**Kick-off: underwater salvage robot for pipes**

We need a remotely operated robot that hangs from a ship's crane, grips a pipe on the sea bed, cuts it through and lifts the piece. The buyers are salvage contractors. They run it from their own ships and repair it on deck with hand tools. We plan four a year and aim at a build cost of 600,000 euros each.

**The work**
- Depth down to 2,500 m, in silt, with the pipe often half buried.
- Pipes of 40 to 600 mm over their coating, with steel walls up to 25 mm.
- Lifted pieces of up to 10 t; the heaviest come from the largest pipes.
- One hour at most to cut the largest pipe.
- A push of 5 kN in any level direction, to get into place over the pipe.

**The ship**
- Deck space 2.3 m square and 4 m high; 4 t at most in air, without a pipe.
- The crane line ends in a 35 t bow shackle: 57 mm pin, 83 mm between the jaws.
- The umbilical brings 3,000 V three-phase, 150 kW at most, a separate 3,000 V instrument pair, and fibres. It can pull upward with 4 kN where it is anchored.
- In a swell the robot knocks against the ship. Allow 5 kN on any member of its outer frame.
- It is stored on deck at -15 to 50 °C.

**When things go wrong, or change**
- A lost supply or link must not release the pipe.
- A second vehicle must be able to free a dead robot through an ISO 13628-8 hot stab.
- Contractors have other jobs in mind. The working end must come off and another go on within two hours, on deck.

Processes and suppliers are open.

# The design

**1. Loads to carry**
The worst lift is 10 t of pipe plus 4 t of robot: 14,000 × 9.81 = 137 kN. Four claws share the pipe, 24.5 kN each. At 2,500 m the sea presses with 25 MPa.

**2. Power above, tool below**
Side by side, a 2.0 m power platform and a tool head with a 1.3 m frame need at least 3.3 m of deck. Stacked, they stand 3.5 m high on 2.04 m. One common frame would save the coupling, but then the working end could not be changed.

A 219 × 12 mm column carries the lift from a 50 mm thick eye. Beside its 60 mm hole the eye has 119 × 50 mm of steel: 137,000 / 5,950 = 23 MPa, or 46 if a swell doubles the load. Four diagonal plates spread the load to the coupling beams. The head's two tapered spines centre themselves between these, and four 50 mm pins lock them. Eight shear faces of 1,924 mm² see 9 MPa.

**3. A wire that cuts between the claws**
A shear would have to part π × 575 × 25 = 45,000 mm² of steel. Even a tenth of that at once, at 300 MPa, needs 1.35 MN, twenty times a claw cylinder's force. A disc would be about 1.4 m across, weigh some 100 kg, and jam when the pipe moves. A diamond wire weighs about 1 kg and bends.

It runs between two pairs of claws, so both ends of the cut are held. The price: after the cut the robot opens, moves along, and grips the piece with all four claws before it lifts.

**4. Claw torque**
Each claw has a 63 mm cylinder: 3,117 mm² × 21 MPa = 65.5 kN. On a 600 mm pipe the tip's face slopes at 31°, so it carries 24.5 / cos 31° = 28.6 kN on an arm of 0.51 m: 14.6 kN m. The cylinder gives 65.5 × 0.367 = 24.0 kN m there. Lock valves hold without power. They relieve at 350 bar, because oil locked in at depth keeps the sea's pressure on the way up.

A rotary flow divider keeps the claws in step, so they centre the pipe. Its hot stab opens them from outside.

**5. Tying the left claws**
A beam joins the left pair in case one is blocked. At 350 bar one claw can twist it with 109 kN × 0.42 m = 45.8 kN m. A 120 × 120 × 12.5 mm tube has a torsion modulus of 281 cm³ by Bredt's formula: 163 MPa of shear, 282 MPa equivalent, against a yield of 355. A 110 × 110 × 10 tube, with 196 cm³, would reach 405 and fail. The right claws stay separate, which saves about 70 kg.

**6. Clamps that are also feet**
In each claw frame a 50 mm cylinder pushes a toothed vee down with 1,963 × 21 = 41 kN. This raises the claw torque to 26.8 kN m, more than the pump gives but less than the 40 kN m that the lock valves hold. Raised, the vees are the seat on which the robot lands. Small screw-on vees serve thin pipes.

**7. Wire drive and feed**
- A 28 cm³ motor gives 56 N m at 2,200 rpm. On an 88 mm radius that is 20 m/s and 640 N of pull.
- A sprung wheel keeps the wire taut: 66 N/mm × 49 mm = 3.2 kN on its arm.
- The lower wheels stand 620 mm apart, which leaves 10 mm on each side of the largest pipe.
- The saw slides on two 40 mm rails. Its Tr 32 × 6 screw locks itself, so it needs no brake. The clutch slips at 17 N m, which gives about 3.7 kN at 21% efficiency. Lifting the saw, about 100 kg, takes 1 kN.
- At 87 rpm through 40:1 the feed is 87 / 40 × 6 = 13 mm/min.
- A water lance on each leg of the saw clears silt ahead of it.

**8. Sharing 150 kW**
Hydraulics suit the slow, strong axes, so one 3,000 V motor drives a 160 + 50 cm³ pump. At 1,780 rpm and 210 bar that is 285 and 89 l/min: 131 kW of oil, or 145 kW at the shaft at 90% efficiency.

Six bought thrusters give 3.43 kN each: four level ones at 45° and two upright. Each takes 40 cm³ × 1,750 rpm = 70 l/min, so only four run flat out. Six would need 420 l/min, 147 kW of oil before any loss. The jet pump shares their supply, so the thrusters rest during a cut.

**9. Oil where possible, a bottle where not**
The tool valves, the drivers and the 3,000 V terminals sit in oil kept 0.7 bar above the sea, so a 15 mm acrylic lid is enough on a valve pack and the crew can look in. Its M6 screws have 8 mm holes. Over 35 K the lid's end moves 209 × 0.00007 × 35 = 0.5 mm of the 1 mm available.

The supply and control board need air. Their aluminium bottle, 200 mm outside and 150 inside, sees 2 × 25 × 100² / (100² − 75²) = 114 MPa, against a yield of about 275.

**10. No tooling for four a year**
Sixteen claws a year do not pay for a casting pattern. Each claw is two 20 mm cheeks on a 50 mm core, cut and welded. Frames are S355 plate and tube, and their pivots are line bored after welding. Shims take up rolling and welding errors, which is cheaper than machining whole frames. The saw's bow and wheels and the clamps' blocks are 6061, to save mass. Pins and wet fittings are mostly 316; the cylinder pins are plated 42CrMo4. Fourteen anodes protect the mix.

**11. Lines across the joint**
Ten hoses cross to the head in one multi-coupler, and one cable serves a sensor node there. An energy chain follows the saw. A U-shaped guard beside the lift eye keeps the shackle off the umbilical's plug and anchors its stocking.

**Making**
- Laser: plates, guards, brackets, shims. Flame: claw cores, beam pads, lift eye.
- Saw and cope: cage tubes.
- Mill and deep drill: valve housings, manifold.
- Turn: wheels, pins, bushes, bottle.
- Blast and paint steel after welding; anodise most aluminium.
- Buy: motor, pumps, thrusters, cylinders, valves, filters, sensors.

**Assembly and service**
1. Weld platform, head and claws; bore; paint.
2. Fit the level thrusters, motor and pumps.
3. Build valve packs, junction box and bottle on the bench; fit them, with the upright thrusters before the bottle.
4. Build the saw on the bench, choose its feed shim, and bolt it to the head.
5. Fit clamps, then claws; the left pair goes in as one piece.
6. Raise the head between its guides and push in four pins.
7. Connect hoses, fill, bleed, tension the wire, proof load.

The mesh doors swing open. The bowls of the main pressure and return filters drop through the deck.

**Check against the brief**
- Depth: the bottle's tube is met by the sum above; bought cameras, lamps and sonar are rated for 3,000 m; the bottle's caps and the whole robot are to be pressure tested.
- 10 t: met by claw torque, eye and pins if the piece is gripped near its middle; the rest of the load path is to be tested by proof load. If a swell doubles the load, the lock valves give way at 40 kN m and the piece can fall: with the clamps pressing, even a centred grip brings each claw to 2 × 14.6 + (26.8 − 14.6) = 41 kN m, and without their push a grip 0.22 m off the middle brings the nearer claws, 0.59 m from the robot's centre, to 2 × 14.6 × (1 + 0.22 / 0.59) = 40 kN m. So the control board must take the clamps' push off for the lift, by a short upward pulse from their valve, and sound an alarm when the robot tilts by 2° along the pipe as the piece leaves the sea bed; it is then set down and gripped anew. The pipe hangs 2.9 m under the shackle, so a grip 0.22 m off tilts the robot by 10 × 0.22 / (14 × 2.9) = 0.054, or 3.1°, even if the robot's own weight hung as low. At 2° the grip is 0.14 m off at most, and a doubled load brings the nearer claws to 36 kN m. Release and alarm aren't in the model yet, and are to be tested with a load, as swell, current and the robot's own balance tilt it too. Weak spot: the notch where the tie beam meets its pads is expected to yield locally at 350 bar. It is ground smooth and crack tested, but its life under repeated overload is still to be calculated, and if that is too short the tube needs a thicker wall.
- Pipes of 40 to 600 mm: met, 32 to 600. The 10 mm beside the wheels asks for careful placing.
- One hour: 638 mm of feed at 13 mm/min takes 49 minutes. Whether the wire keeps that pace in 25 mm walls is to be tested.
- Silt: to be tested, also whether the claws get under a half-buried pipe, as the lances clear the way only for the saw.
- 5 kN push: weakest along the diagonals, where two thrusters act: 6.9 kN if the reversed one gives full thrust. To be tested.
- Deck space: met, 2.04 m square and 3.5 m high.
- Mass: not shown yet. 3.5 t is specified, but a parts estimate comes nearer 3.8 t, close to the limit of 4 t. All parts, hoses and oil are to be summed before release, and the first one is weighed.
- Supply: met with four thrusters at full power, about 120 kW with all losses. Both pumps flat out would pass 150 kW once the motor's losses are added, so the control board must hold both to 190 bar, a limit that the model still lacks, while thrusters and tools run together: 374 l/min then make 118 kW of oil, or 145 kW from the supply at 90% for the pumps and 91% for the motor. With 18 bar lost on the way, the thrusters keep 172 / 190 of their thrust, which leaves 6.2 of the 6.9 kN along the diagonals.
- Shackle: met, a 57 mm pin in a 60 mm hole and a 50 mm eye between 83 mm jaws.
- Umbilical pull: met; 2,000 N / (2 × 24 × 8 mm²) = 5 MPa at each hole.
- Knocks: met at the posts, 245 MPa against a yield of 355. The long rails lean on the deck and on 2 mm roof sheets; these, and the door hinges that stand proud, are to be tested. Held only at its posts, a long rail would reach 5,000 × 1,470 / (4 × 4,800) = 383 MPa and fail, so the roof sheets' support must first be proved by a buckling sum, or the upper rails get a thicker wall.
- Storage temperature: lids met by the sum above; seals to be tested.
- Lost supply: met by lock valves and screw. Hot stab: met by an ISO 13628-8 receptacle that feeds the claws through shuttle valves.
- Two-hour change: to be tested; four pins, one coupler, one cable.
- Repair with hand tools: not shown. Most units are screwed on, but the 410 kg motor needs a hoist, and pressed bearings and bushes need pullers; a list of deck repairs and their tools has to be drawn up.
- Cost: not costed; parts and labour must be priced against the 600,000 euros. Cut and welded plate, shims and bought drives serve it.

design.py (build123d, millimetres) builds the pieces and their assembly, and ends with product, the parts list, where each made piece names the folder of its shop programs. Its other words: bodies: what moves as one, the first standing still; joins: how the copies of a body hold; joints: a tree, each at 0 in the pose drawn; holds_by: the pair that keeps a setting, or hand, or load; stops: copies that meet at the end of a range; loops: pins that close a linkage; couples: gears, screws, belts and cables; followers: pushed along until they touch; springs: their two ends; cables: drawn only; order: each copy with the way it comes from, and how far; show: about six seconds of the product at work; stands: false if it is held, hung or bolted down; mounted: what a wall, door or bench holds; slings: cloth or cord fast to two bodies; carries: the load of its use; yearly: how many are made in a year; spec: the ratings, loads, sizes and flows of such a product; drives: what moves each axis; tools: tool points with their payload; unit: two parts of one bought reducer or screw. Part 1 of 7:

FILE: design.py
"""Subsea pipe gripping and cutting robot: a caged power platform over a quick-change head with four claws, two pipe clamps and a wire saw."""
from functools import cache
from math import asin, atan2, cos, degrees, dist, hypot, radians, sin, sqrt, tan

from build123d import *


# ---- Fits and threads
RUN = 0.06  # play of a pin or rod in its bore, taken off the shaft
PIN_PLAY, END_FLOAT, SIDE_PLAY = 0.2, 0.4, 1  # round and along the pins, which work in silt and sit in weldments, and beside the eyes on them
PLATED_PLAY = 0.3  # of the cylinder pins, before 0.05 of nickel and hard chrome
PIN_SHIM_T = 2.5  # a pin is longer than its stack by what two or three plates may be rolled too thick (EN 10029); shims under its cap fill the rest
FORK_FLOAT, CLAW_FLOAT = PIN_SHIM_T + END_FLOAT, 2 * PIN_SHIM_T + END_FLOAT
PRESS, PIVOT_PRESS = 0.06, 0.09  # interference of a small and of a large bush in its seat
LEAD_IN = 1
PITCH = {3: 0.5, 4: 0.7, 5: 0.8, 6: 1, 8: 1.25, 10: 1.5, 12: 1.75, 16: 2, 20: 2.5}
CLEAR = {3: 3.4, 4: 4.5, 5: 5.5, 6: 6.6, 8: 9, 10: 11, 12: 13.5, 16: 17.5, 20: 21}
COUNTERSINK = 18  # ISO 10642, M8
FINE = 1.5  # pitch of the oil ports, glands and connectors up to M32
SYSTEM_BAR = 210

# ---- Claw frames: x across, y up from the claw pivots, z outward from the middle of the claw
PIVOT_X, PIVOT_Z, CLAW_Y = 300, 925, 590
PLATE_T, PLATE_GAP = 20, 100
STACK = PLATE_GAP + 2 * PLATE_T
BAY = CLAW_Y - STACK / 2  # half the room between the two claw frames
EAR = (585, 680)  # upper cylinder pin
PLATE_TOP, EYE, EYE_D = 930, (465, 970), 44
PLATE_FOOT = [(0, -40, 900), (180, -50, 600), (352, -84, 70)]
PLATE_FLANK = [(415, 110, 150), (432, 215, 150), (575, 535, 100)]
PLATE_SHOULDER = [(405, 80, 80), (570, 165, 15)]
PLATE_EAR = [(672, 635, 70), (650, 745, 70), (520, 772, 50)]
PLATE_EYE = [(520, 1025, 54), (410, 1025, 54), (410, PLATE_TOP, 15)]
BIG_WINDOW = [(268, 281, 80), (268, 709, 80)]
PLATE_WINDOWS = [
    [(340, 280, 22), (408, 280, 22), (480, 710, 22), (342, 710, 22)],
    [(38, 782, 30), (255, 782, 30), (255, 875, 30), (38, 875, 30)],
    [(338, 124, 18), (380, 124, 18), (396, 212, 18), (338, 212, 18)],
    [(198, 96, 20), (264, 120, 20), (264, 212, 20), (198, 212, 20)],
]
SHOULDER_WINDOW = [(480, 330, 10), (540, 330, 10), (540, 500, 10)]
RIBS, RIB_W, RIB_T = [(405, 241), (487, 435), (470, 740)], 65, 10
SHOULDER_RIB = (562, 12)  # on the front inner plate the lowest ribs run on over its shoulders: their tips' place and width
CAP_Y, CAP_L, CAP_T = 915, 1030, 10
REST, REST_BASE, REST_W, REST_T = (400, 835), (215, 180, 10), 150, 6
REST_SHOE = [(0, -85), (230, -85), (272, 30)]  # out from the base plate, and up
REST_ROOT, BEND_R, THIN_BEND_R = 78, 10, 4
REST_WINDOWS = [[(25, -50, 8), (120, -5, 8), (25, 48, 8)], [(95, -58, 8), (170, -58, 8), (170, -8, 8)], [(195, -52, 6), (212, -52, 6), (228, 5, 6), (195, 5, 6)]]
SHIELD_W, SHIELD_T, SHIELD_SCREW_X = 610, 3, 270
SHIELD = [(-48, 0), (50, 0), (50, 95)]
COUPLER, COUPLER_LINES, COUPLER_PITCH, COUPLER_TWINS, COUPLER_SCREW_X = (430, 70, 57), 10, 36, (6, 7), 200
MANIFOLD, MANIFOLD_FOOT_T, MANIFOLD_PITCH = (340, 70, 100), 27, 40
FITTING_Y, WORK_CAMERA_X, WORK_CAMERA_SCREWS = 246, 405, 60  # what is screwed to the inner plates sits between their windows

# ---- Head frame between the claw frames, in the product's coordinates
SPINE_X, SPINE_Z = 320, 1735
CROWN, CROWN_KEY = [(255, 1955), (205, 2095)], (40, 50, 30)  # the spine's tapered flank, and the place, width and depth of the notch that keys it
SPINE = [(BAY, SPINE_Z), (BAY, 1850), (400, 1850, 80), *((*corner, 30) for corner in CROWN)]
LOCK_Y, LOCK_Z, LOCK_D, LOCK_HEAD, LOCK_NOSE, LOCK_SCREWS = 160, 2015, 50, (90, 12), 25, 70  # quick-change coupling
TOP_BAR_X, TOP_BAR_T = 508, 12
TOP_BAR = [(210, 1775, 40), (BAY - 40, 1665, 20), (BAY, 1665), (BAY, 1850)]
TOP_BAR_WINDOW = [(330, 1777, 8), (480, 1720, 8), (480, 1777, 8)]
SIDE_RAIL_X, SIDE_RAIL_Z, SIDE_RAIL, SIDE_RAIL_WALL = 540, 1175, (50, 80), 8
SIDE_ANODES, SIDE_FLOOD = (-440, -115, 115, 440), 12
BULKHEAD_Y, BULKHEAD_T, BULKHEAD_X, BULKHEAD_Z = 120, 12, 560, (555, 1825)
BULKHEAD_ARCH = [(135, 765, 200), (322, BULKHEAD_Z[0], 20)]  # clears a 600 pipe that lies in the raised vees
BULKHEAD_JOG = [(BULKHEAD_X, SIDE_RAIL_Z + SIDE_RAIL[1] / 2), (BULKHEAD_X, 1365), (620, 1455), (620, 1665)]
BULKHEAD_WINDOWS = [[(335, 625, 50), (475, 625, 50), (475, 1555, 50), (335, 1555, 50)], [(40, 845, 40), (260, 845, 40), (260, 1245, 40), (40, 1245, 40)], [(40, 1305, 40), (260, 1305, 40), (260, 1695, 40), (40, 1695, 40)]]
EDGE_W, EDGE_T, EDGE_L, EDGE_SLOT = 70, 6, 520, (90, 26)
GEAR_CAN_AT = (297, 1480)  # the feed gearbox's compensator, behind the bulkhead
NODE_AT, NODE_SCREWS = (-420, 1665), 128
ANODE_D, ANODE_H, ANODE_SEAT = 56, 25, 12

# ---- Claw: origin on its pivot, x outward, y up
CHEEK_T, CORE_T = 20, 50
CLAW_T = 2 * CHEEK_T + CORE_T
LEVER = (415, 65)  # lower cylinder pin
CLAW_BACK = [(451, 141), (598, -617)]
CLAW_TIP = [(503, -795, 30), (434, -838, 40), (271, -814, 20)]
CLAW_FACE = [(248, -775), (326, -628), (322, -484), (140, -205)]
CLAW_ROOT = [(10, -70, 20), (-70, -70, 69), (-70, 70, 69), (50, 70, 60), (190, 2, 150)]
CLEVIS_FLOOR, CLEVIS_BACK, CLEVIS_TOP = (385, 24, 30), 119, 158  # the core's cut-out for the rod eye: its corner, and how far down the back and along the top it ends
CLAW_WINDOWS = [
    [(356, 13), (274, -41), (334, -137), (437, -78), (429, -18)],
    [(219, -70), (152, -112), (218, -208), (284, -166)],
    [(448, -137), (246, -252), (299, -329), (474, -230)],
    [(473, -287), (327, -372), (375, -446), (496, -374)],
    [(499, -437), (399, -493), (402, -590), (522, -527)],
    [(525, -586), (400, -655), (339, -757), (366, -780), (438, -780), (536, -621)],
]
WINDOW_R = 13
CLAW_RANGE = [-5, 38]  # the liners are 1200 apart when open, 30 when shut
LINER_T, TOOTH, TOOTH_DEEP, TOOTH_ROOT, LINER_SCREW, LINER_SEAT, LINER_POCKET = 18, 13, 5, 1, 26, 7, 19
LINER_LONG, LINER_SHORT, LINER_SETBACK, LINER_ROWS = 12 * TOOTH, 10 * TOOTH, 6, (-22.5, 22.5)
BEAM, BEAM_WALL, BEAM_AT, BEAM_OUT, BEAM_DRAIN = 120, 12.5, 378, 90, 40  # its axis lies so far down the claw's back, and out from the pad's seat
BEAM_L = 2 * CLAW_Y - CLAW_T
BEAM_PAD, BEAM_SCREWS, BEAM_HOLE, BEAM_ANODES = (230, 42), (180, 26), 18, (-430, 430)  # the pad's foot: length and height
PAD_ROOT_R, PAD_CORNER_R, PAD_SPOT_FACE = 15, 5, (28, 2)
PAD_SINK, PAD_SEAT_L = 15, 246  # each pad is let into the back of its left claw, which leaves a weld groove at either end
PAD_BEVEL, BEAM_BEVEL = 15, 11  # weld grooves of 45 degrees along the pad's sole and round the tube's ends, filled and ground flush
PIVOT_D, PIN_D, BUSH_D, BUSH_L, BUSH_FLANGE = 60, 35, 72, 35, (96, 2.5)
PIVOT_SHIM_T, SEAT_R = 2, 12  # the shims are chosen from 0 to 4 thick; the corners between the milled liner seats
PIVOT_SEAT = PIVOT_D + 0.2  # the pivot pin stands still in the welded face plates
PIVOT_HEAD, PIVOT_LOCK, PIN_HEAD, GREASE_WAY = (100, 6), 41, (62, 6), 5
RAM_BORE, RAM_ROD, RAM_TUBE, RAM_CLOSED, RAM_STROKE, RAM_BARREL = 63, 40, 78, 590, 300, 505
RAM_AT = (EAR[0] - PIVOT_X, EAR[1])
RAM_LENGTH = dist(RAM_AT, LEVER)

# ---- Pipe clamp, in its claw frame
TRUNNION_Y, TRUNNION_D, TRUNNION_FLANGE, TRUNNION_IN = 124, 30, (92, 10), 17
TRUNNION_SCREWS = [(35 * cos(radians(a)), 35 * sin(radians(a))) for a in (55, 90, 125, 235, 270, 305)]
TRUNNION_PORTS = (52, 26)
GUIDE_X, GUIDE_Y, GUIDE_BLOCK, GUIDE_SCREWS, SHIM_T = 120, 115, (60, 260), (-110, -38, 38, 110), 1
ROD_D, SLEEVE_D, SLEEVE_L, SLEEVE_FLANGE = 40, 46, 45, (72, 10)
SLEEVE_PLAY, SLEEVE_SCREW_R, SLEEVE_SEAT = (0.25, 0.1), 29, (9.5, 5.5)  # acetal swells and creeps in water: play inside and outside, and two sunk screws
CLAMP_ROD_L, SPIGOT_D, SPIGOT_L = 850, 24, 30
CLAMP_RANGE = [-65, 400]  # down, the vees hold a 110 pipe; up, they are the seat that the robot lands on, 20 under the saw
VEE_Y, VEE_ANGLE, VEE_HALF, VEE_SEAT, VEE_TOP, VEE_HOLE = -552, 16, 160, 34, 74, 20
VEE_LINER_AT = LINER_LONG / 2 + LINER_SETBACK
SMALL_VEE_T, SMALL_VEE_WING, SMALL_VEE_NOSE, SMALL_VEE_SPOTS, SMALL_VEE_STOWS = 25, (130, 20), (20, 110), [(0, -30), (0, -75)], (1150, 1450)

# ---- Wire saw: x across, y up from the floor, z forward from the back of the bow
BOW_Y, BOW_T, FEED_TRAVEL = 25, 20, 760
WHEEL_X, WHEEL_LOW, WHEEL_HIGH, WHEEL_TENSION = 405, 95, 715, 870  # a 600 pipe passes between the wheels with 10 a side
SNUB = (-205, 790)  # it bends the wire 125 degrees round the drive wheel
BOW = [(125, 665, 40), (330, 460, 40), (330, 15, 60), (480, 15, 74), (480, 800, 60), (295, 835, 30), (295, 1055, 30)]  # its throat takes a 600 pipe
CUT_END = 90  # the feed at which the wire is 38 below a gripped 600 pipe, and the throat 20 above it
BOW_WINDOW = [(120, 865, 20), (195, 865, 20), (195, 940, 20), (120, 940, 20)]
STANDOFF, AXLE_FLANGE, AXLE_SCREWS, AXLE_SEAT, PILOT = 45, (84, 14), 44, (15, 8), (30, 4)
WHEEL_SEAT = BOW_T + STANDOFF
WHEEL_D, DRUM_D, WHEEL_BACK, WHEEL_FRONT, WIRE_PLANE = 190, 150, 17, 62, 42
BEARING, SEAL, BEARING_Z = (25, 52, 15), (32, 47, 7), 28  # 6205, and the lip seal that runs on the sleeve which it abuts
BEARING_END = BEARING_Z + 2 * BEARING[2]
BEARING_SEAT, AXLE_D = BEARING[1] - 0.02, BEARING[0] - 0.02  # C3 bearings: the outer rings turn and are pressed in, the inner ones slide on; cover and end washer clamp them
COVER_T, COVER_BOSS, COVER_SCREW_R, WHEEL_KEYWAY = 6, 15, 62, (8, BEARING[0] / 2 + 3.3)  # DIN 6885, 8 x 7
DRIVE_FLOOR = BEARING_END - 0.5  # the drive wheel's recess clears the cover's spigot, so the cover bears on the wheel's face alone
WIRE_D, BEAD, WIRE_R = 9, (10.5, 8, 28), 88
WIRE_MOTOR_D, WIRE_MOTOR_SCREWS = 100, 88.4  # ISO 3019-2, four bolts on 125
RAIL_X, RAIL_Y = 250, 70
CARRIAGE, CARRIAGE_Y, CARRIAGE_SCREWS = (80, 200, 85), 915, (56, 150)
CROSS, CROSS_SOCKET, CROSS_SCREWS = (580, 90, 40), 28, (-190, -90, 90, 190)
CROSS_LOW = CARRIAGE_Y - CARRIAGE[1] / 2 - SLEEVE_FLANGE[1]
CROSS_HIGH = CARRIAGE_Y + CARRIAGE[1] / 2 + SLEEVE_FLANGE[1] + FEED_TRAVEL
LEAD_D, LEAD, JOURNAL_D, JOURNAL_SEAT, JOURNAL_PLAY, THRUST_T = 32, 6, 25, 32, 0.2, 3
THRUST_D, FEED_SHIM_T = 44, 3  # the bushes' flanges, and the shim on the lead screw's upper shoulder, which is chosen from 0.5 to 5.5 thick
NUT_BLOCK, NUT_Y, NUT_D, NUT_SCREWS, NUT_BLOCK_SCREWS = (100, 60, 85), 850, 50, 46, (76, 34)
FEED_MOTOR_SPOTS, FEED_PILOT, FEED_RATIO = [(-55, -22), (55, -22)], 5, 40
FEED_GAP = 4  # between the lead screw's end and the gearbox's pilot: the key slides by what rails and screw are off their lengths
TENSION_ARM, TENSION_ARM_T, TENSION_LEAN, TENSION_RANGE = 215, 20, 40, [-8, 5]  # the arm's length and thickness, its rise toward its pivot, and how far it yields and takes up
TENSION_LEVER, SPRING_LEAN, TENSION_NOSE = 125, 25, 48  # the spring's distance from the pivot and its slope; the radius of the arm's free end
TENSION_HUB_D, TENSION_HUB_PILOT, TENSION_HUB_SCREW_R = 132, (96, 3), 57
TENSION_END, TENSION_STOP, TENSION_STOP_AT, STOP_PLAY = (60, 60, 62), (30, 43), 110, 0.5
BUFFER_D, BUFFER_AT, BUFFER_GIVE = 100, 68, 6  # it catches the arm when the wire breaks: its size, its place from the arm's nose, and the degrees that the slot lets it give
SPRING_WIRE, SPRING_D, SPRING_COILS, SPRING_FREE, SPRING_L = 12, 76, 10.5, 245, 196  # 66 N/mm and 3230 N: 1300 N in the wire's slack side, 2100 at the lower stop
SPRING_SEAT_T, SPRING_SPIGOT, TENSION_ROD, TENSION_ROD_IN, TENSION_NUT_H = 8, (50, 12), (20, 200), 90, 24
BOW_SENSOR_GAP, BOW_SENSOR_BODY, BOW_SENSOR_SCREWS = 3, (20, 110, 45), 124
LANCE_AT, LANCE_D, LANCE_BLOCK, LANCE_SCREWS = (347, 260), 22, (50, 60, 56), (24, 36)  # one on each leg of the bow
LANCE_L, LANCE_TIP, LANCE_BEND, NOZZLE_D = 195, 35, 25, 1.8  # the tip aims at the ground 100 ahead, under the wheel's axle
CHAIN_X, CHAIN_R, CHAIN_LOW, CHAIN, CHAIN_PITCH, CHAIN_END_Z = -405, 145, 745, (104, 44), 50, 885
CHAIN_FLANGE, CHAIN_SCREWS, CHAIN_LANES = (148, 50, 4), 124, (-33, -9, 15, 38)
ARM_X, ARM_W, ARM_T, ARM_SCREWS = -312, 66, 5, (-278, 34)  # the chain's arm on the bow
SKIRT, SKIRT_Y, STRIP, STRIP_SCREWS = (420, 204, 5), 607, (36, 4), (-150, -50, 50, 150)
FINGERS, FINGER_SLIT, PAD_T = 7, 3, 3

# ---- Platform frame, in the product's coordinates
CAGE, CAGE_SIDE, CAGE_LOW, CAGE_HIGH = 975, 735, 2140, 3080
TUBE_D, TUBE_WALL, COPE = 48.3, 3.2, 14
RAIL_FLOOD = 8  # every tube floods and drains: the posts by their open ends, the rails by a hole, the door rims by their seam
CORNER_R, CORNER_W = (CAGE + CAGE_SIDE) / sqrt(2), (CAGE - CAGE_SIDE) / sqrt(2)  # the bevelled corner: its distance from the middle, and half its width
DECK_Z, DECK_T = 2135, 10
DECK_TOP = DECK_Z + DECK_T
COLUMN_D, COLUMN_WALL, COLUMN_Z, COLUMN_FOOT = 219, 12, (1985, 3205), (300, 100)
UPRIGHT_R, ARM_LOW, ARM_HIGH, LUG, LUG_D = 1140, 3060, 3180, (1170, 3220), 56
HOOK = [(400, COLUMN_Z[0], 300), (1000, 2080, 150), (1140, 2090, 60), (1140, 1883, 70), (1000, 1883, 65), (1000, 1980, 20), (945, 1980, 30), (945, 1833, 55), (1205, 1833, 25), (1205, 2085, 30), (1235, 2115, 20)]
LUG_EDGE = [(1235, 3285, 64), (1150, 3285, 64), (800, ARM_HIGH, 200)]
DOUBLER = (104, 8)
COLUMN_CAP_D, LIFT_EYE, LIFT_EYE_T, SHACKLE_D, INLET = 480, (220, 205), 50, 60, (0, -185)  # for a 35 t shackle, whose bolt lies across the socket
INLET_GUARD, INLET_GUARD_T, INLET_GUARD_R, INLET_GUARD_H, GRIP_HOLE = [(60, -228), (60, -135), (-60, -135), (-60, -228)], 8, 16, 170, 22
WEB, WEB_AT, WEB_HOLES, WEB_ANODES = (70, 10), (556, 700), (-460, -160, 160, 460), (-310, 310)
LOCK_BEAM, SEAT_T, SEAT_HALF, SEAT_PLAY = (DECK_Z - CROWN[0][1], 20), 25, 290, 0.4
HORN, HORN_T, HORN_Y = [(0, 0), (30, -60), (50, -60, 8), (50, 60, 20), (LOCK_BEAM[1], 100), (LOCK_BEAM[1], 0)], 15, 95
GUARD_T, GUARD_HOLE, GUARD_PITCH = 2, 24, (31, 36)
ROOF_T, ROOF_INNER, ROOF_SLOT = 2, 210, (30, 70)
RING_R, RING_W, RING_T, RING_Z, RING_HOLES = 760, 160, 10, 3440, (24, 630)
BAND, BAND_R, RING_RIBS = (40, 6), 706, 8  # the band is the web of the ring's T section; the ribs stand outside it
RING_POST_R, RING_POST, RING_FOOT, RING_BOLTS = 670, (70, 165, 10), (96, 150, 15), (46, 3303)
DOOR_X, DOOR_Z, RIM_D, RIM_WALL, RIM_R, NOTCH = 675, (2205, 3015), 25, 2, 50, (272, 2765)
RIM_SEAM, MESH_PITCH, MESH_WIRE, MULLION_D = 200, 54, 4, 12
HINGE, HINGE_ARM, HINGE_BORE, HINGE_Z = (35, 25, 50), 22, 10.5, (2295, 2870)
STRIKE, LATCH_Z, TAB, TAB_SLOT = (20, 12, 760), (2275, 2605, 2935), (48, 60, 5), 13
LAMP_LUG, LAMP_TILT, LAMP_SCREW = (90, 130, 10), 25, 40
LAMP_AT = [(-150, -815, LAMP_TILT), (-872, -270, 0)]
LAMP_GUARD, LAMP_GUARD_T = (150, 100, 130), 3

# ---- Thrusters: z along the jet, x toward the foot
DUCT_D, DUCT_L, DUCT_BORE, FOOT_X, FOOT_Z, FOOT, FOOT_SCREWS = 340, 140, 300, 190, -118, (150, 90, 15), (116, 54)
SADDLE_X, SADDLE_SCREWS, GRILLE_T, GRILLE_SCREW_R = 180, (-30, 20), 6, 161
STRUTS, STRUT, STRUT_KNEE, STRUT_PAD, STRUT_SCREWS, STRUT_INSERT = (120, 240), (14, 32), 84, (18, 50, 12), (160, 34), 20  # with the saddle, two struts hold the duct at three points
THRUSTER_R, THRUSTER_PAD_T = 937, 15
THRUSTER_Z = ARM_LOW - THRUSTER_PAD_T - FOOT_X
LIFTER_X, LIFTER_Z = 765, (2230, 2130)  # right and left: only the left one reaches below the deck
STAND_X, STAND_GUSSET = LIFTER_X - FOOT_X - THRUSTER_PAD_T, (240, 20, 10)  # the back of their stands, and the height, blunt ends and thickness of the gusset there

# ---- Power unit
MOTOR_AT, MOTOR_D, MOTOR_L, MOTOR_FEET, MOTOR_PAD = (240, 430, 2415), 420, 820, [(x, y) for x in (-720, -100) for y in (-190, 190)], (120, 90, 10)
BELL_L, MOTOR_FLANGE, MOTOR_PILOT, BELL_SCREW_R = 170, 350, 250, 150  # IEC flange FF300
PUMP_PILOT, PUMP_SCREWS = 152.4, 161.6  # SAE D four-bolt flange
SPLINE = (13, 43.7, 37.4)  # SAE D, 13 teeth of 8/16 pitch: their count, tips and roots; the flanks are drawn straight
BELL_SEALS, BELL_CORD, BELL_GROOVE = (262, 166), 4, (5, 3.1)  # bores of the O-rings against motor and pump
RESERVOIR_AT, RESERVOIR_SCREWS, DRAIN_R = (-340, -380), 290, 132
MOTOR_DRAIN, PUMP_DRAIN, PUMP_DRAIN_PORT = 16, 28, 4  # the case drains' hoses and bosses, with bores of 10 and 19, and which of the reservoir's ports is the pump's
JET_PUMP_AT, JET_PUMP_SCREWS = (0, -350), (230, 200)
COOLER_AT, COOLER_SCREWS = (-770, -365), (130, 290)
OIL_CANS_AT, OIL_CAN_SCREWS = [(875, -365), (-875, 365)], 170  # the junction box's compensator and the motor's

# ---- Valve rack and packs: x across, y up, z forward
RACK_Y, RACK_T, RACK_X, RACK_TOP, SHELF_Z = -705, 10, 670, 2655, 2780
RACK_FOOT, RACK_SCREWS, RACK_GUSSET_X, SHELF, SHELF_X = 140, (-620, -200, 240, 620), (-140, 650), (350, 215), 75
RACK_SLOTS, RACK_WINDOW = [(190, 2405), (-70, 2365), (-590, 2455)], (170, 170, 25)  # hose ways, and the way to the thruster pack's sockets
PACKS = {  # the thruster pack holds the drivers of the valves on the manifold; the tool pack holds valves and drivers
    "Thruster": dict(at=(-280, 2515), size=(224, 436), floor=16, room=50, inset=12, board=125, top=(45, -80)),
    "Tool": dict(at=(462, 2423), size=(296, 376), floor=104, room=100, inset=22, board=120, top=(-45, -80)),  # top: where compensator and relief valve stand
}
TOOL_VALVES, FIRST_STATION, STATION, PORT_Z = ["Cylinder valve", "Cylinder valve", "Feed valve", "Motor valve"], -141, 48, 89
TOOL_GALLERIES, TOOL_PORT = [(19, 24), (-17, 62)], 24  # where P and T lie, and the thread of their ports
FEED_PLATE = (90, 46, 40)  # the pressure compensator under the feed valve
TOOL_SOCKETS, TOOL_SOCKET_Z = (147, 99, 51, 3), 170  # in its left wall: supply and bus, the jet pump's valve, and two that are blanked for other heads
VALVE_SOCKET_YS, BUS_SOCKET, SOCKETS_Y = (-20, -70), (46, -120), -70  # in the thruster pack's back
PORTS = {16: (FINE, 14, 23), 24: (FINE, 16, 31), 26: (FINE, 16, 33), 36: (2, 18, 47)}  # ISO 9974-1: pitch, length of thread and spot face
SPOT_FACE, PORT_RUN_OUT, SERVICE_BORE, SERVICE_END = 1, 4, 12, 13
PACK_WALL, LID_EDGE, MOUNT_THREAD, TOP_PORT_Z, DRAIN_PORT = 22, 9, 18, 18, (-60, 18)  # the room's ports, above its floor
VALVE_SCREWS = [(-21.5, -15.5), (19, -16.25), (19, 16.25), (-21.5, 15.5)]  # ISO 4401-03
VALVE_WAY_D, VALVE_WAYS = 7.2, [(0, -10.4, -15, 78), (0, 10.4, 15, 48), (-8.8, 0, 15, 17), (8.8, 0, -15, 17)]  # P, T, A and B of ISO 4401-03, seen on the face: place, slant toward its gallery, depth
VALVE, VALVE_L, COIL, VALVE_THREADS = (70, 46, 42), 206, (45, 56), {5: 10, 6: 14}  # and how deep their screws' holes are tapped
MANIFOLD_BAR, MANIFOLD_Z, MANIFOLD_SCREWS = (140, 590, 110), 2680, (116, 556)  # the thrusters' and the jet pump's valves stand on the column's left side
MAIN_STATIONS, MAIN_STATION, MAIN_STATION_X = 7, 75, 8
MAIN_VALVE, MAIN_VALVE_SCREWS, MAIN_VALVE_GRIP, PILOT_VALVE, PILOT_L = (150, 70, 86), (54, 46), 28, (66, 34, 36), 190  # ISO 4401-05
MAIN_WAY_D, MAIN_WAYS = 11.2, [(0, 16.7, 0, 72), (-23.8, -9.5, 10, 72), (-10.3, 1.6, 0, 40), (10.3, 1.6, 0, 40)]  # P, T, A and B of ISO 4401-05, seen on the face: place, slant toward its gallery, depth
MAIN_GALLERIES, GALLERY_Z, GALLERY_D, GALLERY_L, MAIN_PORT = (16, -29.5), 32, 32, 380, 36  # P from below and T from above; a smaller bore from the far end, plugged, meets each
THRUSTER_PORT, THRUSTER_PORT_AT, THRUSTER_BORE = 26, (7, 74), 14  # thread, place beside the station and over the back, and bore of A and B
COLUMN_SADDLE, TOOL_FILTER_Z = 135, 2830  # how far the saddles' faces stand from the column's axis
LID_T, BEZEL_T, HOOD_T = 15, 4, 2
LID_HOLE = 8  # the acrylic lids shrink and grow round their M6 screws with depth and heat
CORD, GROOVE, GROOVE_OUT = 3, (4, 2.3), 4.5  # the lids' O-rings: squeezed 23%, in a groove this far outside the opening
DRIVER_BOARD, DRIVER_HOLES, CONTROL_BOARD, CONTROL_HOLES, BOARD_T, PILLAR = (150, 80), (140, 70), (150, 90), (140, 80), 1.6, 10
# Plugs on the boards
VALVE_PLUGS, BUS_PLUG, LEAK_PLUG, PLUG_PITCH = [(23 * k - 57.5, -31) for k in range(6)], (45, 22), (12, 14), 2.5
CONTROL_PLUGS = {"tool pack": (-56, 0), "thruster pack": (-56, 25), "camera": (-56, -25), "sonar": (-30, -38), "depth gauge": (-30, 38), "front lamp": (62, 20), "left lamp": (62, -20), "supply": (-36, 0), "multiplexer": (68, 0), "leak probe": (34, -14),
                 "head": (15, 38), "pump": (-5, -38)}
LEAK_PROBE = (20, 6, 2.5)
FILTER_AT, FILTER_SCREWS, RETURN_FILTER_AT, BRACKET_T = (55, 2605), (124, -22), (55, 2660), 12
FILTER_AXIS, BOWL_WAY = 72, 100  # each bowl drops through rack foot and deck to clear its element
COMPENSATORS, COMPENSATOR_SCREWS = [(-535, 2455), (440, 2375)], 350  # the second stands behind the rack
CAN_STANDOFF = (13, 120, 10, 16)  # two hold the first one out behind the mesh: across flats, length, stud and tapped depth
CAMERA_AT, SONAR_AT, SENSOR_SCREWS = (-25, -870), (145, -850), 50

# ---- Junction box and electronics bottle
BOX_AT, BOX, BOX_WALL, BOX_H, BOX_BASE, BOX_BASE_T, BOX_FLANGE_T, BOX_SCREWS = (340, -380), 300, 6, 340, 360, 15, 12, 330
TRANSFORMER_SCREWS, TERMINAL_AT, TERMINAL_SCREWS, POLE, POLE_PITCH, POLES = (170, 120), (0, 112), 242, (32, 36, 70), 38, 6
GLAND_PLATE, GLAND_Z, GLANDS = (250, 70, 15), 290, [(-25, 32), (-85, 32), (40, 16), (90, 16)]  # on the rear wall; place and thread for umbilical, motor, bottle and compensator
GLAND_WAYS = {16: 18, 32: 34}  # the wall's holes behind them
BOX_VENT, MONITOR_AT, MONITOR, MONITOR_SCREWS = (-90, -90), (122, -30), (32, 90, 110), 108
BOX_DRAIN, BOX_PROBE, LID_EARTH, RIM_EARTH, DECK_EARTH = (-122, -122), (122, -122), (118, 30), (165, 30), (545, -260)
BOX_EARTH, BOTTLE_EARTH, EARTH_LUG = (110, 66), (-32, 14), (10, 1.7, 18, 5.5)  # the lug's palm, its thickness, the end of its barrel, and the barrel
BOTTLE_AT, BOTTLE_D, BOTTLE_BORE, BOTTLE_SEAT, BOTTLE_L = (-230, 810, 2285), 200, 150, 152, 420
BOTTLE_CAP_T, BOTTLE_SPIGOT, BOTTLE_SCREW_R, BOTTLE_GROOVES, BOTTLE_GROOVE = 25, 28, 89, (-10, -20), (145.6, 5)
BOTTLE_PLAY = 0.12  # H8/f7 once the spigot is anodised
BOTTLE_SOCKETS = [(56 * cos(radians(a)), 56 * sin(radians(a))) for a in (*range(3, 180, 29), 235, 305)] + [(0, 0)]
BOTTLE_LEADS = ["depth gauge", "head", "thruster pack", "tool pack", "camera", "sonar", "pump", "left lamp", "front lamp", "junction box"]
BOTTLE_FOOT_T, BOTTLE_FOOT_W, BOTTLE_FOOT_SCREWS = 5, 100, (60, -72)
CHASSIS_W, CHASSIS_T, CHASSIS_L, CHASSIS_Y = 120, 4, 345, -8
CHASSIS_SCREWS, CONTROL_AT, SUPPLY_AT, MUX_AT = (80, -26), 260, 105, 255
DEPTH_GAUGE_AT = (420, 820)

ALONG_X, ALONG_Y, UP = Vector(1, 0, 0), Vector(0, 1, 0), Vector(0, 0, 1)
BASE = (Align.CENTER, Align.CENTER, Align.MIN)
HANG = (Align.CENTER, Align.CENTER, Align.MAX)


# ======================================================================== Drawing aids
def rounded(corners, closed=True):
    """A wire through corners (x, y) or (x, y, radius)."""
    points, marks = [Vector(c[0], c[1]) for c in corners], []
    for k, (p, c) in enumerate(zip(points, corners)):
        if len(c) < 3 or not closed and k in (0, len(points) - 1):
            marks.append((p, None, p))
            continue
        a, b = (points[k - 1] - p).normalized(), (points[(k + 1) % len(points)] - p).normalized()
        half = radians(a.get_angle(b)) / 2
        marks.append((p + a * (c[2] / tan(half)), p + (a + b).normalized() * (c[2] / sin(half) - c[2]), p + b * (c[2] / tan(half))))
    edges = []
    for k, (start, middle, end) in enumerate(marks):
        if middle is not None:
            edges.append(Edge.make_three_point_arc(start, middle, end))
        if closed or k < len(marks) - 1:
            edges.append(Edge.make_line(end, marks[(k + 1) % len(marks)][0]))
    return Wire(edges)


def outline(corners):
    face = Face(rounded(corners))
    return face if face.normal_at().Z > 0 else Face(rounded(corners[::-1]))


def flipped(corners):
    return [(-c[0], *c[1:]) for c in reversed(corners)]


def symmetric(half):
    return half + [c for c in flipped(half) if c[0]]


def grid(across, up):
    return [(x * across / 2, y * up / 2) for x in (-1, 1) for y in (-1, 1)]


def circle(radius, count, start=0):
    return [(radius * cos(radians(start + 360 * k / count)), radius * sin(radians(start + 360 * k / count))) for k in range(count)]


def two(pitch):
    return [(-pitch / 2, 0), (pitch / 2, 0)]


def shifted(at, spots):
    return [(at[0] + x, at[1] + y) for x, y in spots]


def plan(place, spots):
    """Where spots of that place lie in the plane round it."""
    return [tuple((place * Pos(*spot)).position)[:2] for spot in spots]


def facing(at, way, x=None):
    """The place at a point whose z points along way."""
    return Location(Plane(origin=at, z_dir=way, x_dir=x))


def on_edge(a, b, run):
    """The place that lies run along the line from a to b: x along the line, z square to it on its left."""
    along = (Vector(*b[:2]) - Vector(*a[:2])).normalized()
    return facing(Vector(*a[:2]) + along * run, UP.cross(along), along)


def offset_path(path, by):
    """The path moved to its left."""
    normals = [UP.cross(Vector(*b) - Vector(*a)).normalized() for a, b in zip(path, path[1:])]
    pairs = zip([normals[0], *normals], [*normals, normals[-1]])
    return [(p[0] + (m := (a + b) * (by / (1 + a.dot(b)))).X, p[1] + m.Y) for p, (a, b) in zip(path, pairs)]


def folded(path, thickness, radius):
    """The section of a bent sheet that lies on the left of its path."""
    left = [(Vector(*b) - Vector(*a)).cross(Vector(*c) - Vector(*b)).Z > 0 for a, b, c in zip(path, path[1:], path[2:])]
    other = offset_path(path, thickness)
    near = [path[0], *((*p, radius + thickness * turn) for p, turn in zip(path[1:], left)), path[-1]]
    far = [other[0], *((*p, radius + thickness * (not turn)) for p, turn in zip(other[1:], left)), other[-1]]
    return outline(near + far[::-1])


class Drilled(BasePartObject):
    """A blind hole with its drill point, down from each location; its first tap_depth is tapped to thread."""

    def __init__(self, d, depth, thread=0, tap_depth=0):
        mouth = [(thread / 2, 0), (thread / 2, -tap_depth), (d / 2, -tap_depth)] if thread else [(d / 2, 0)]
        half = [(0, 0), *mouth, (d / 2, -depth), (0, -depth - 0.3 * d)]
        super().__init__(Solid.revolve(Face(Wire.make_polygon([(r, 0, z) for r, z in half])), 360, Axis.Z), mode=Mode.SUBTRACT)


def tapped(d, depth):
    Drilled(round(d - PITCH[d], 1), depth + 3 * PITCH[d], d, depth)


def cut_out(d, *spots):
    with Locations(*spots):
        Circle(d / 2, mode=Mode.SUBTRACT)


def cut_windows(windows):
    for window in windows:
        add([outline(window), outline(flipped(window))], mode=Mode.SUBTRACT)


def groove_line(opening, radius, out=0):
    """The middle of the seal's groove round an opening, or the line that lies `out` outside it."""
    w, h, r = (size + GROOVE_OUT + out for size in (opening[0] / 2, opening[1] / 2, radius))
    return symmetric([(w, -h, r), (w, h, r)])


def seal_groove(opening, radius, z):
    outer, inner = (outline(groove_line(opening, radius, side * GROOVE[0] / 2)) for side in (1, -1))
    extrude(Pos(0, 0, z) * Face(outer.outer_wire(), [inner.outer_wire()]), GROOVE[1], dir=-UP, mode=Mode.SUBTRACT)


def cord_along(loop, d):
    return sweep(Face(Wire.make_circle(d / 2, Plane(loop @ 0, z_dir=loop % 0))), loop)


def turned(profile):
    """The half section (radius, z) of a round piece."""
    return Face(Wire.make_polygon([(r, 0, z) for r, z in profile]))


def bush_profile(bore, outside, length, flange_d, flange_t):
    """The flange lies above z = 0, the sleeve below."""
    r, o = bore / 2, outside / 2
    return [(r, flange_t - 0.5), (r + 0.5, flange_t), (flange_d / 2, flange_t), (flange_d / 2, 0), (o, 0), (o, LEAD_IN - length), (o - 0.5, -length), (r + 0.5, -length), (r, 0.5 - length)]


def pin_profile(d, length, head_d, head_t, boss=0, play=RUN, nose=0):
    """The head lies above z = 0, the shank below; a nose tapers on beyond its length."""
    r, h = (d - play) / 2, head_d / 2
    top = [(0, head_t + boss), (0.55 * h - 1, head_t + boss), (0.55 * h, head_t + boss - 1), (0.55 * h, head_t)] if boss else [(0, head_t)]
    tip = [(r, -length), (r - nose / 4, -length - nose)] if nose else [(r, 2 * LEAD_IN - length), (r - LEAD_IN, -length)]
    return [*top, (h - 1, head_t), (h, head_t - 1), (h, 0), (r, 0), *tip, (0, -length - nose)]


def disc_profile(d, bore, t):
    return [(bore / 2, t), (d / 2 - 0.5, t), (d / 2, t - 0.5), (d / 2, 0), (bore / 2, 0)]


# ======================================================================== Head frame
GUIDE_SPOTS = [(x, GUIDE_Y + y) for x in (-GUIDE_X, GUIDE_X) for y in GUIDE_SCREWS]
WORK_CAMERA_SPOTS, CHAIN_SPOTS = shifted((WORK_CAMERA_X, FITTING_Y), two(WORK_CAMERA_SCREWS)), shifted((CHAIN_X, FITTING_Y), two(CHAIN_SCREWS))


def face_plate(flank, top, windows=(), eyes=False, fittings=()):
    with BuildPart() as plate:
        with BuildSketch():
            add(outline(symmetric(PLATE_FOOT + flank + PLATE_EAR + top)))
            add(outline(symmetric(BIG_WINDOW)), mode=Mode.SUBTRACT)
            cut_windows([*PLATE_WINDOWS, *windows])
            cut_out(PIVOT_SEAT, (-PIVOT_X, 0), (PIVOT_X, 0))
            cut_out(PIN_D, (-EAR[0], EAR[1]), EAR)
            cut_out(TRUNNION_D, (0, TRUNNION_Y))
            cut_out(TRUNNION_PORTS[1], (-TRUNNION_PORTS[0], TRUNNION_Y), (TRUNNION_PORTS[0], TRUNNION_Y))
            cut_out(8, *[(x, TRUNNION_Y + y) for x, y in TRUNNION_SCREWS])
            cut_out(CLEAR[10], *GUIDE_SPOTS)
            if fittings:
                cut_out(6, *fittings)
            if eyes:
                cut_out(EYE_D, (-EYE[0], EYE[1]), EYE)
                cut_out(8, (-PIVOT_X, PIVOT_LOCK), (PIVOT_X, PIVOT_LOCK))
        extrude(amount=PLATE_T)
    return plate.part


def make_outer_face_plate():
    return face_plate(PLATE_FLANK, PLATE_EYE, eyes=True)


def make_front_inner_plate():
    return face_plate([*PLATE_SHOULDER, (570, 530, 40)], [(520, PLATE_TOP, 4)], [SHOULDER_WINDOW], fittings=WORK_CAMERA_SPOTS + CHAIN_SPOTS)


def make_rear_inner_plate():
    return face_plate([*PLATE_SHOULDER, (570, 300, 8), (470, 300, 15), PLATE_FLANK[-1]], [(520, PLATE_TOP, 4)], fittings=WORK_CAMERA_SPOTS)


def make_frame_rib():
    with BuildPart() as rib:
        with BuildSketch():
            Rectangle(RIB_W, PLATE_GAP)
        extrude(amount=RIB_T)
    return rib.part


def make_shoulder_rib():
    root, tip = RIB_W / 2, SHOULDER_RIB[0] - RIBS[0][0]
    with BuildPart() as rib:
        with BuildSketch():
            add(outline([(root, -PLATE_GAP / 2), (tip, -PLATE_GAP / 2), (tip, SHOULDER_RIB[1] - PLATE_GAP / 2), (root, PLATE_GAP / 2)]))
        extrude(amount=RIB_T)
    return rib.part


SHIELD_SPOTS = [(x, -20) for x in (-SHIELD_SCREW_X, SHIELD_SCREW_X)]
COUPLER_SPOTS = [(x, 12) for x in (-COUPLER_SCREW_X, COUPLER_SCREW_X)]


def make_frame_cap():
    with BuildPart() as cap:
        with BuildSketch():
            Rectangle(CAP_L, PLATE_GAP)
            with GridLocations(760, 0, 2, 1):
                SlotOverall(130, 56, mode=Mode.SUBTRACT)  # hose ways
            cut_out(8, *SHIELD_SPOTS, *COUPLER_SPOTS)
        extrude(amount=CAP_T)
    return cap.part


def make_coupler_shield():
    with BuildPart() as shield:
        extrude(folded(SHIELD, SHIELD_T, THIN_BEND_R), SHIELD_W / 2, both=True)
        with Locations(*[facing((-y, SHIELD_T, x), ALONG_Y) for x, y in SHIELD_SPOTS + COUPLER_SPOTS]):
            Hole(CLEAR[8] / 2, SHIELD_T)
    return shield.part


def make_rest_base():
    with BuildPart() as base:
        with BuildSketch():
            RectangleRounded(*REST_BASE[:2], 8)
        extrude(amount=REST_BASE[2])
    return base.part


def make_rest_cheek():
    root, knee, nose = offset_path(REST_SHOE, REST_T)
    with BuildPart() as cheek:
        with BuildSketch():
            add(outline([root, (*knee, BEND_R), nose, (0, REST_ROOT)]))
            add([outline(window) for window in REST_WINDOWS], mode=Mode.SUBTRACT)
        extrude(amount=REST_T)
    return cheek.part


def make_rest_shoe():
    with BuildPart() as shoe:
        extrude(folded(REST_SHOE, REST_T, BEND_R), REST_W / 2, both=True)
    return shoe.part


CROWN_NOTCH = shifted((CROWN_KEY[0], CROWN[1][1]), symmetric([(CROWN_KEY[1] / 2, 0), (CROWN_KEY[1] / 2 - 10, -CROWN_KEY[2])]))


def make_spine():
    with BuildPart() as spine:
        with BuildSketch():
            add(outline(SPINE + [(*corner, 5) for corner in CROWN_NOTCH] + flipped(SPINE)))
            cut_out(LOCK_D, (-LOCK_Y, LOCK_Z), (LOCK_Y, LOCK_Z))
            with Locations((0, SPINE_Z + 150)):
                SlotOverall(300, 110, mode=Mode.SUBTRACT)
        extrude(amount=PLATE_T)
    return spine.part


def make_top_bar():
    with BuildPart() as bar:
        with BuildSketch():
            add(outline(symmetric(TOP_BAR)))
            cut_windows([TOP_BAR_WINDOW])
        extrude(amount=TOP_BAR_T)
    return bar.part


def box_tube(w, h, wall, length, anodes=(), flood=0):
    """Hollow section along z, tapped for anodes in its +x wall."""
    with BuildPart() as tube:
        with BuildSketch():
            RectangleRounded(w, h, 2 * wall)
            RectangleRounded(w - 2 * wall, h - 2 * wall, wall, mode=Mode.SUBTRACT)
        extrude(amount=length / 2, both=True)
        if anodes:
            with Locations(*[facing((w / 2, 0, z), ALONG_X) for z in anodes]):
                Hole(4, wall + 1)
        if flood:
            with Locations(facing((0, h / 2, 0), ALONG_Y)):
                Hole(flood / 2)
    return tube.part


def make_side_rail():
    return box_tube(*SIDE_RAIL, SIDE_RAIL_WALL, 2 * BAY, SIDE_ANODES, SIDE_FLOOD)


CROSS_SPOTS = [(x, y) for y in (CROSS_LOW - CROSS[2] / 2, CROSS_HIGH + CROSS[2] / 2) for x in CROSS_SCREWS]
COMPENSATOR_SPOTS = [(0, y) for y, _ in two(COMPENSATOR_SCREWS)]


def make_bulkhead():
    low, top = BULKHEAD_Z
    rail_in, rail_low, rail_high = SIDE_RAIL_X - SIDE_RAIL[0] / 2, SIDE_RAIL_Z - SIDE_RAIL[1] / 2, SIDE_RAIL_Z + SIDE_RAIL[1] / 2
    start, jog_in, jog_out, end = BULKHEAD_JOG
    slot = PLATE_T / 2 + 0.2
    edge = [(BULKHEAD_X, low, 30), (BULKHEAD_X, rail_low), (rail_in, rail_low), (rail_in, rail_high), start, (*jog_in, BEND_R + EDGE_T), (*jog_out, BEND_R), end]
    crown = [(TOP_BAR_X + TOP_BAR_T, TOP_BAR[0][1]), (TOP_BAR_X, TOP_BAR[0][1]), (TOP_BAR_X, top), (SPINE_X + slot, top), (SPINE_X + slot, SPINE_Z), (SPINE_X - slot, SPINE_Z), (SPINE_X - slot, top)]
    with BuildPart() as plate:
        with BuildSketch():
            add(outline(symmetric(BULKHEAD_ARCH + edge + crown)))
            cut_windows(BULKHEAD_WINDOWS)
            cut_out(CLEAR[12], *CROSS_SPOTS)
            cut_out(8, *shifted(GEAR_CAN_AT, COMPENSATOR_SPOTS), *shifted(NODE_AT, two(NODE_SCREWS)))
            cut_out(10, *[spot for z in SMALL_VEE_STOWS for spot in shifted((0, z), SMALL_VEE_SPOTS)])
        extrude(amount=BULKHEAD_T)
    return plate.part

def make_lower_edge_strip():
    with BuildPart() as strip:
        with BuildSketch():
            Rectangle(EDGE_L, EDGE_W)
            with Locations((0, 10)), GridLocations(165, 0, 3, 1):
                SlotOverall(*EDGE_SLOT, mode=Mode.SUBTRACT)
        extrude(amount=EDGE_T)
    return strip.part


EDGE_PATH = BULKHEAD_JOG[::-1]


def make_upper_edge_strip():
    with BuildPart() as strip:
        extrude(folded(EDGE_PATH, EDGE_T, BEND_R), EDGE_W / 2, both=True)
        for a, b in zip(EDGE_PATH, EDGE_PATH[1:]):
            with BuildSketch(Plane(on_edge(a, b, dist(a, b) / 2) * Pos(0, 0, -1))):
                with Locations((0, -10)):
                    SlotOverall(min(EDGE_SLOT[0], dist(a, b) - 64), EDGE_SLOT[1])
            extrude(amount=EDGE_T + 2, mode=Mode.SUBTRACT)
    return strip.part


# ======================================================================== Claws
LINER_PLACES = [  # on the three flats of the claw's face; z points at the pipe
    on_edge(CLAW_FACE[0], CLAW_FACE[1], dist(*CLAW_FACE[:2]) - LINER_SETBACK - LINER_LONG / 2),
    on_edge(CLAW_FACE[1], CLAW_FACE[2], dist(*CLAW_FACE[1:3]) / 2),
    on_edge(CLAW_FACE[2], CLAW_FACE[3], LINER_SETBACK + LINER_LONG / 2),
]
LINER_SPOTS = [(-LINER_SCREW, 0), (LINER_SCREW, 0)]
PAD_PLACE = on_edge(*CLAW_BACK, BEAM_AT) * Pos(0, 0, -PAD_SINK)
LINER_SEATS = [*CLAW_FACE[:3], tuple(on_edge(*CLAW_FACE[2:], LINER_LONG + 2 * LINER_SETBACK).position)[:2]]  # these edges are milled flat after welding
PAD_SEAT = plan(PAD_PLACE, [(side * (PAD_SEAT_L / 2 + rise), 0, rise) for side, rise in ((-1, PAD_SINK), (-1, 0), (1, 0), (1, PAD_SINK))])


def claw_sketch(shoulder, pin, tied):
    seat = [PAD_SEAT[0], *((*c, SEAT_R) for c in PAD_SEAT[1:3]), PAD_SEAT[3]] if tied else []
    with BuildSketch() as claw:
        add(outline([*shoulder, *seat, (*CLAW_BACK[1], 20), *CLAW_TIP, CLAW_FACE[0], *((*c, SEAT_R) for c in CLAW_FACE[1:3]), (*CLAW_FACE[3], 200), *CLAW_ROOT]))
        add([outline([(*c, WINDOW_R) for c in window]) for window in CLAW_WINDOWS], mode=Mode.SUBTRACT)
        cut_out(BUSH_D, (0, 0))
        if pin:
            cut_out(pin, LEVER)
    return claw.sketch


def claw_cheek(tied):
    with BuildPart() as cheek:
        extrude(claw_sketch([(*CLAW_BACK[0], 50)], PIN_D, tied), CHEEK_T)
    return cheek.part


def claw_core(tied):
    top, back = on_edge(CLAW_ROOT[-1], CLAW_BACK[0], CLEVIS_TOP).position, on_edge(*CLAW_BACK, CLEVIS_BACK).position
    with BuildPart() as core:
        extrude(claw_sketch([(top.X, top.Y, 8), CLEVIS_FLOOR, (back.X, back.Y, 8)], 0, tied), CORE_T / 2, both=True)
        with Locations(*LINER_PLACES), Locations(*LINER_SPOTS):
            tapped(10, 22)
        if tied:
            with Locations(PAD_PLACE), Locations(*grid(*BEAM_SCREWS)):
                tapped(16, 23)
    return core.part


def make_claw_cheek():
    return claw_cheek(False)


def make_claw_core():
    return claw_core(False)


def make_tied_claw_cheek():
    return claw_cheek(True)


def make_tied_claw_core():
    return claw_core(True)


def liner(length):
    """A bar with three rows of ridge-shaped teeth, cut by crossed vee grooves."""
    vee = outline([(-TOOTH_DEEP, 0), (0, -TOOTH_DEEP, TOOTH_ROOT), (TOOTH_DEEP, 0)])
    with BuildPart() as bar:
        Box(length, CLAW_T, LINER_T, align=BASE)
        with BuildSketch(Plane.XZ):
            with Locations((0, LINER_T)), GridLocations(TOOTH, 0, round(length / TOOTH) - 1, 1):
                add(vee)
        extrude(amount=CLAW_T, both=True, mode=Mode.SUBTRACT)
        with BuildSketch(Plane.YZ):
            with Locations(*[(y, LINER_T) for y in LINER_ROWS]):
                add(vee)
        extrude(amount=length, both=True, mode=Mode.SUBTRACT)
        with Locations(Pos(0, 0, LINER_T)), Locations(*LINER_SPOTS):
            CounterBoreHole(CLEAR[10] / 2, LINER_POCKET / 2, LINER_T - LINER_SEAT)
        fillet([edge for edge in bar.edges().filter_by(GeomType.CIRCLE).filter_by_position(Axis.Z, LINER_SEAT - 0.1, LINER_SEAT + 0.1) if edge.radius > CLEAR[10] / 2 + 1], TOOTH_ROOT)
    return bar.part


def make_long_liner():
    return liner(LINER_LONG)


def make_short_liner():
    return liner(LINER_SHORT)


def make_tie_beam():
    with BuildPart() as beam:
        add(box_tube(BEAM, BEAM, BEAM_WALL, BEAM_L, BEAM_ANODES))
        chamfer([edge for end in beam.faces().filter_by(Plane.XY) for edge in end.outer_wire().edges()], BEAM_BEVEL)
    return beam.part


PAD_FLANK = [(BEAM_PAD[0] / 2, BEAM_PAD[1]), (BEAM / 2, BEAM_PAD[1], PAD_ROOT_R), (BEAM / 2, BEAM_OUT + BEAM / 2, PAD_CORNER_R)]


def make_beam_pad():
    """A foot and a solid head in one, as thick as the claw: the head is the beam's end, and takes the tube's whole section."""
    with BuildPart() as pad:
        with BuildSketch():
            add(outline(symmetric([(BEAM_PAD[0] / 2, 0), *PAD_FLANK])))
            cut_out(BEAM_DRAIN, (0, BEAM_OUT))
        extrude(amount=CLAW_T / 2, both=True)
        chamfer(pad.edges().filter_by(Axis.X).group_by(Axis.Y)[0], PAD_BEVEL)
        with Locations(facing((0, BEAM_PAD[1], 0), ALONG_Y, ALONG_X)), Locations(*grid(*BEAM_SCREWS)):
            CounterBoreHole(BEAM_HOLE / 2, PAD_SPOT_FACE[0] / 2, PAD_SPOT_FACE[1], BEAM_PAD[1])
    return pad.part


PIVOT_BUSH = bush_profile(PIVOT_D, BUSH_D + PIVOT_PRESS, BUSH_L, *BUSH_FLANGE)
PIVOT_PIN = pin_profile(PIVOT_D, STACK + FORK_FLOAT, *PIVOT_HEAD, boss=6, play=PIN_PLAY)
UPPER_PIN = pin_profile(PIN_D, STACK + FORK_FLOAT, *PIN_HEAD, boss=3, play=PLATED_PLAY)
LOWER_PIN = pin_profile(PIN_D, CLAW_T + CLAW_FLOAT, *PIN_HEAD, boss=3, play=PLATED_PLAY)
LOCK_STACK = SEAT_T + 2 * LOCK_BEAM[1]
LOCKING_PIN = pin_profile(LOCK_D, LOCK_STACK + FORK_FLOAT, *LOCK_HEAD, play=0.5, nose=LOCK_NOSE)
PIVOT_CAP = disc_profile(84, CLEAR[12], PIN_HEAD[1])
PIN_CAP = disc_profile(PIN_HEAD[0], CLEAR[12], PIN_HEAD[1])


def round_piece(profile):
    with BuildPart() as piece:
        revolve(turned(profile), Axis.Z)
    return piece.part


def headed_pin(profile):
    """A pin whose end is tapped for the screw of its cap."""
    with BuildPart() as pin:
        revolve(turned(profile), Axis.Z)
        with Locations(facing((0, 0, profile[-1][1]), -UP)):
            tapped(12, 24)
    return pin.part


def make_pivot_bush():
    return round_piece(PIVOT_BUSH)


def shim(outside, bore, thickness):
    with BuildPart() as washer:
        with BuildSketch():
            Circle(outside / 2)
            cut_out(bore, (0, 0))
        extrude(amount=thickness)
    return washer.part


def make_pivot_shim():
    """Chosen to leave the claw 0.5 to 1 of play in its welded fork; the bush's flange runs on it"""
    return shim(BUSH_FLANGE[0], PIVOT_D + 0.5, PIVOT_SHIM_T)


def make_pin_shim():
    return shim(PIN_HEAD[0], PIN_D + 0.5, PIN_SHIM_T)


def make_pivot_pin():
    top = PIVOT_PIN[0][1]
    with BuildPart() as pin:
        add(headed_pin(PIVOT_PIN))
        with Locations((0, 0, top)):
            Drilled(7, top + STACK / 2 + 3, 8, 9)  # grease way from an M8 x 1 nipple
        with Locations(facing((0, PIVOT_D / 2, -STACK / 2), ALONG_Y)):
            Hole(GREASE_WAY / 2, PIVOT_D + 1)
        with Locations((0, PIVOT_LOCK, PIVOT_HEAD[1])):
            Hole(CLEAR[8] / 2, PIVOT_HEAD[1])
    return pin.part


def cylinder_pin(profile):
    """The boss on its head is tapped for a puller."""
    with BuildPart() as pin:
        add(headed_pin(profile))
        with Locations((0, 0, profile[0][1])):
            tapped(8, 12)
    return pin.part


def make_upper_pin():
    return cylinder_pin(UPPER_PIN)


def make_lower_pin():
    return cylinder_pin(LOWER_PIN)


def make_locking_pin():
    """Its nose draws the holes into line; its head is screwed to the outer beam, and tapped for a puller."""
    with BuildPart() as pin:
        revolve(turned(LOCKING_PIN), Axis.Z)
        with Locations(Pos(0, 0, LOCK_HEAD[1])):
            tapped(12, 24)
            with Locations(*two(LOCK_SCREWS)):
                Hole(CLEAR[8] / 2, LOCK_HEAD[1])
    return pin.part


def make_pivot_cap():
    return round_piece(PIVOT_CAP)


def make_pin_cap():
    return round_piece(PIN_CAP)


def rod_along_x(d, start, end, y=0, mode=Mode.ADD):
    with Locations(facing((start, y, 0), ALONG_X)):
        Cylinder(d / 2, end - start, align=BASE, mode=mode)


RAM_PORTS = [(105, 82, z) for z in (-18, 18)]


def make_claw_cylinder():
    """Origin on the upper pin, x toward the rod; the lock valve sits on the +y side."""
    with BuildPart() as barrel:
        Cylinder(32, PLATE_GAP - 2 * SIDE_PLAY)
        rod_along_x(56, 20, 50)
        rod_along_x(RAM_TUBE, 45, RAM_BARREL)
        rod_along_x(RAM_TUBE + 6, RAM_BARREL - 45, RAM_BARREL)
        with Locations((160, 72, 0)):
            Box(80, 76, 70)
        with Locations((RAM_BARREL - 75, 48, 0)):
            Box(30, 30, 28)
        rod_along_x(12, 195, RAM_BARREL - 80, 53)
        with Locations(*[facing(port, ALONG_X) for port in RAM_PORTS]):
            Cylinder(10, 20, align=BASE)
        rod_along_x(RAM_BORE, 58, 110 + RAM_STROKE, mode=Mode.SUBTRACT)
        rod_along_x(RAM_ROD + RUN, 100, RAM_BARREL, mode=Mode.SUBTRACT)
        Hole(PIN_D / 2)
    return barrel.part


def make_claw_rod():
    """Origin on the lower pin."""
    with BuildPart() as rod:
        Cylinder(32, CORE_T - 2 * SIDE_PLAY)
        rod_along_x(46, -68, -20)
        rod_along_x(RAM_ROD, 100 - RAM_CLOSED, -60)
        rod_along_x(RAM_BORE - RUN, 58 - RAM_CLOSED, 110 - RAM_CLOSED)
        Hole(PIN_D / 2)
    return rod.part


# ======================================================================== Pipe clamps
TRUNNION_PIN = pin_profile(TRUNNION_D, PLATE_T + TRUNNION_IN, *TRUNNION_FLANGE, boss=4)
SLEEVE = bush_profile(ROD_D + SLEEVE_PLAY[0], SLEEVE_D - SLEEVE_PLAY[1], SLEEVE_L, *SLEEVE_FLANGE)
SLEEVE_SPOTS = circle(SLEEVE_SCREW_R, 2, 45)
GUIDE_MOUTHS = [facing((0, end * GUIDE_BLOCK[1] / 2, 0), ALONG_Y * end, ALONG_X) for end in (-1, 1)]
CLAMP_ROD = [(0, CLAMP_ROD_L), ((ROD_D - RUN) / 2 - LEAD_IN, CLAMP_ROD_L), ((ROD_D - RUN) / 2, CLAMP_ROD_L - 2), ((ROD_D - RUN) / 2, 0), ((SPIGOT_D - RUN) / 2, 0), ((SPIGOT_D - RUN) / 2, LEAD_IN - SPIGOT_L), (SPIGOT_D / 2 - LEAD_IN, -SPIGOT_L), (0, -SPIGOT_L)]
VEE_DROP = VEE_HALF * tan(radians(VEE_ANGLE))
VEE = [(0, 0, 12), (VEE_HALF, -VEE_DROP), (VEE_HALF, VEE_SEAT, 8), (GUIDE_X - 26, VEE_SEAT, 12), (30, VEE_TOP, 10)]
VEE_SOCKETS = [(-GUIDE_X, VEE_SEAT), (0, VEE_TOP), (GUIDE_X, VEE_SEAT)]
VEE_LINERS = [on_edge((0, 0), (-VEE_HALF, -VEE_DROP), VEE_LINER_AT), on_edge((VEE_HALF, -VEE_DROP), (0, 0), hypot(VEE_HALF, VEE_DROP) - VEE_LINER_AT)]


def make_trunnion_pin():
    with BuildPart() as pin:
        revolve(turned(TRUNNION_PIN), Axis.Z)
        with Locations(Pos(0, 0, TRUNNION_FLANGE[1])), Locations(*TRUNNION_SCREWS):
            Hole(CLEAR[8] / 2)
    return pin.part
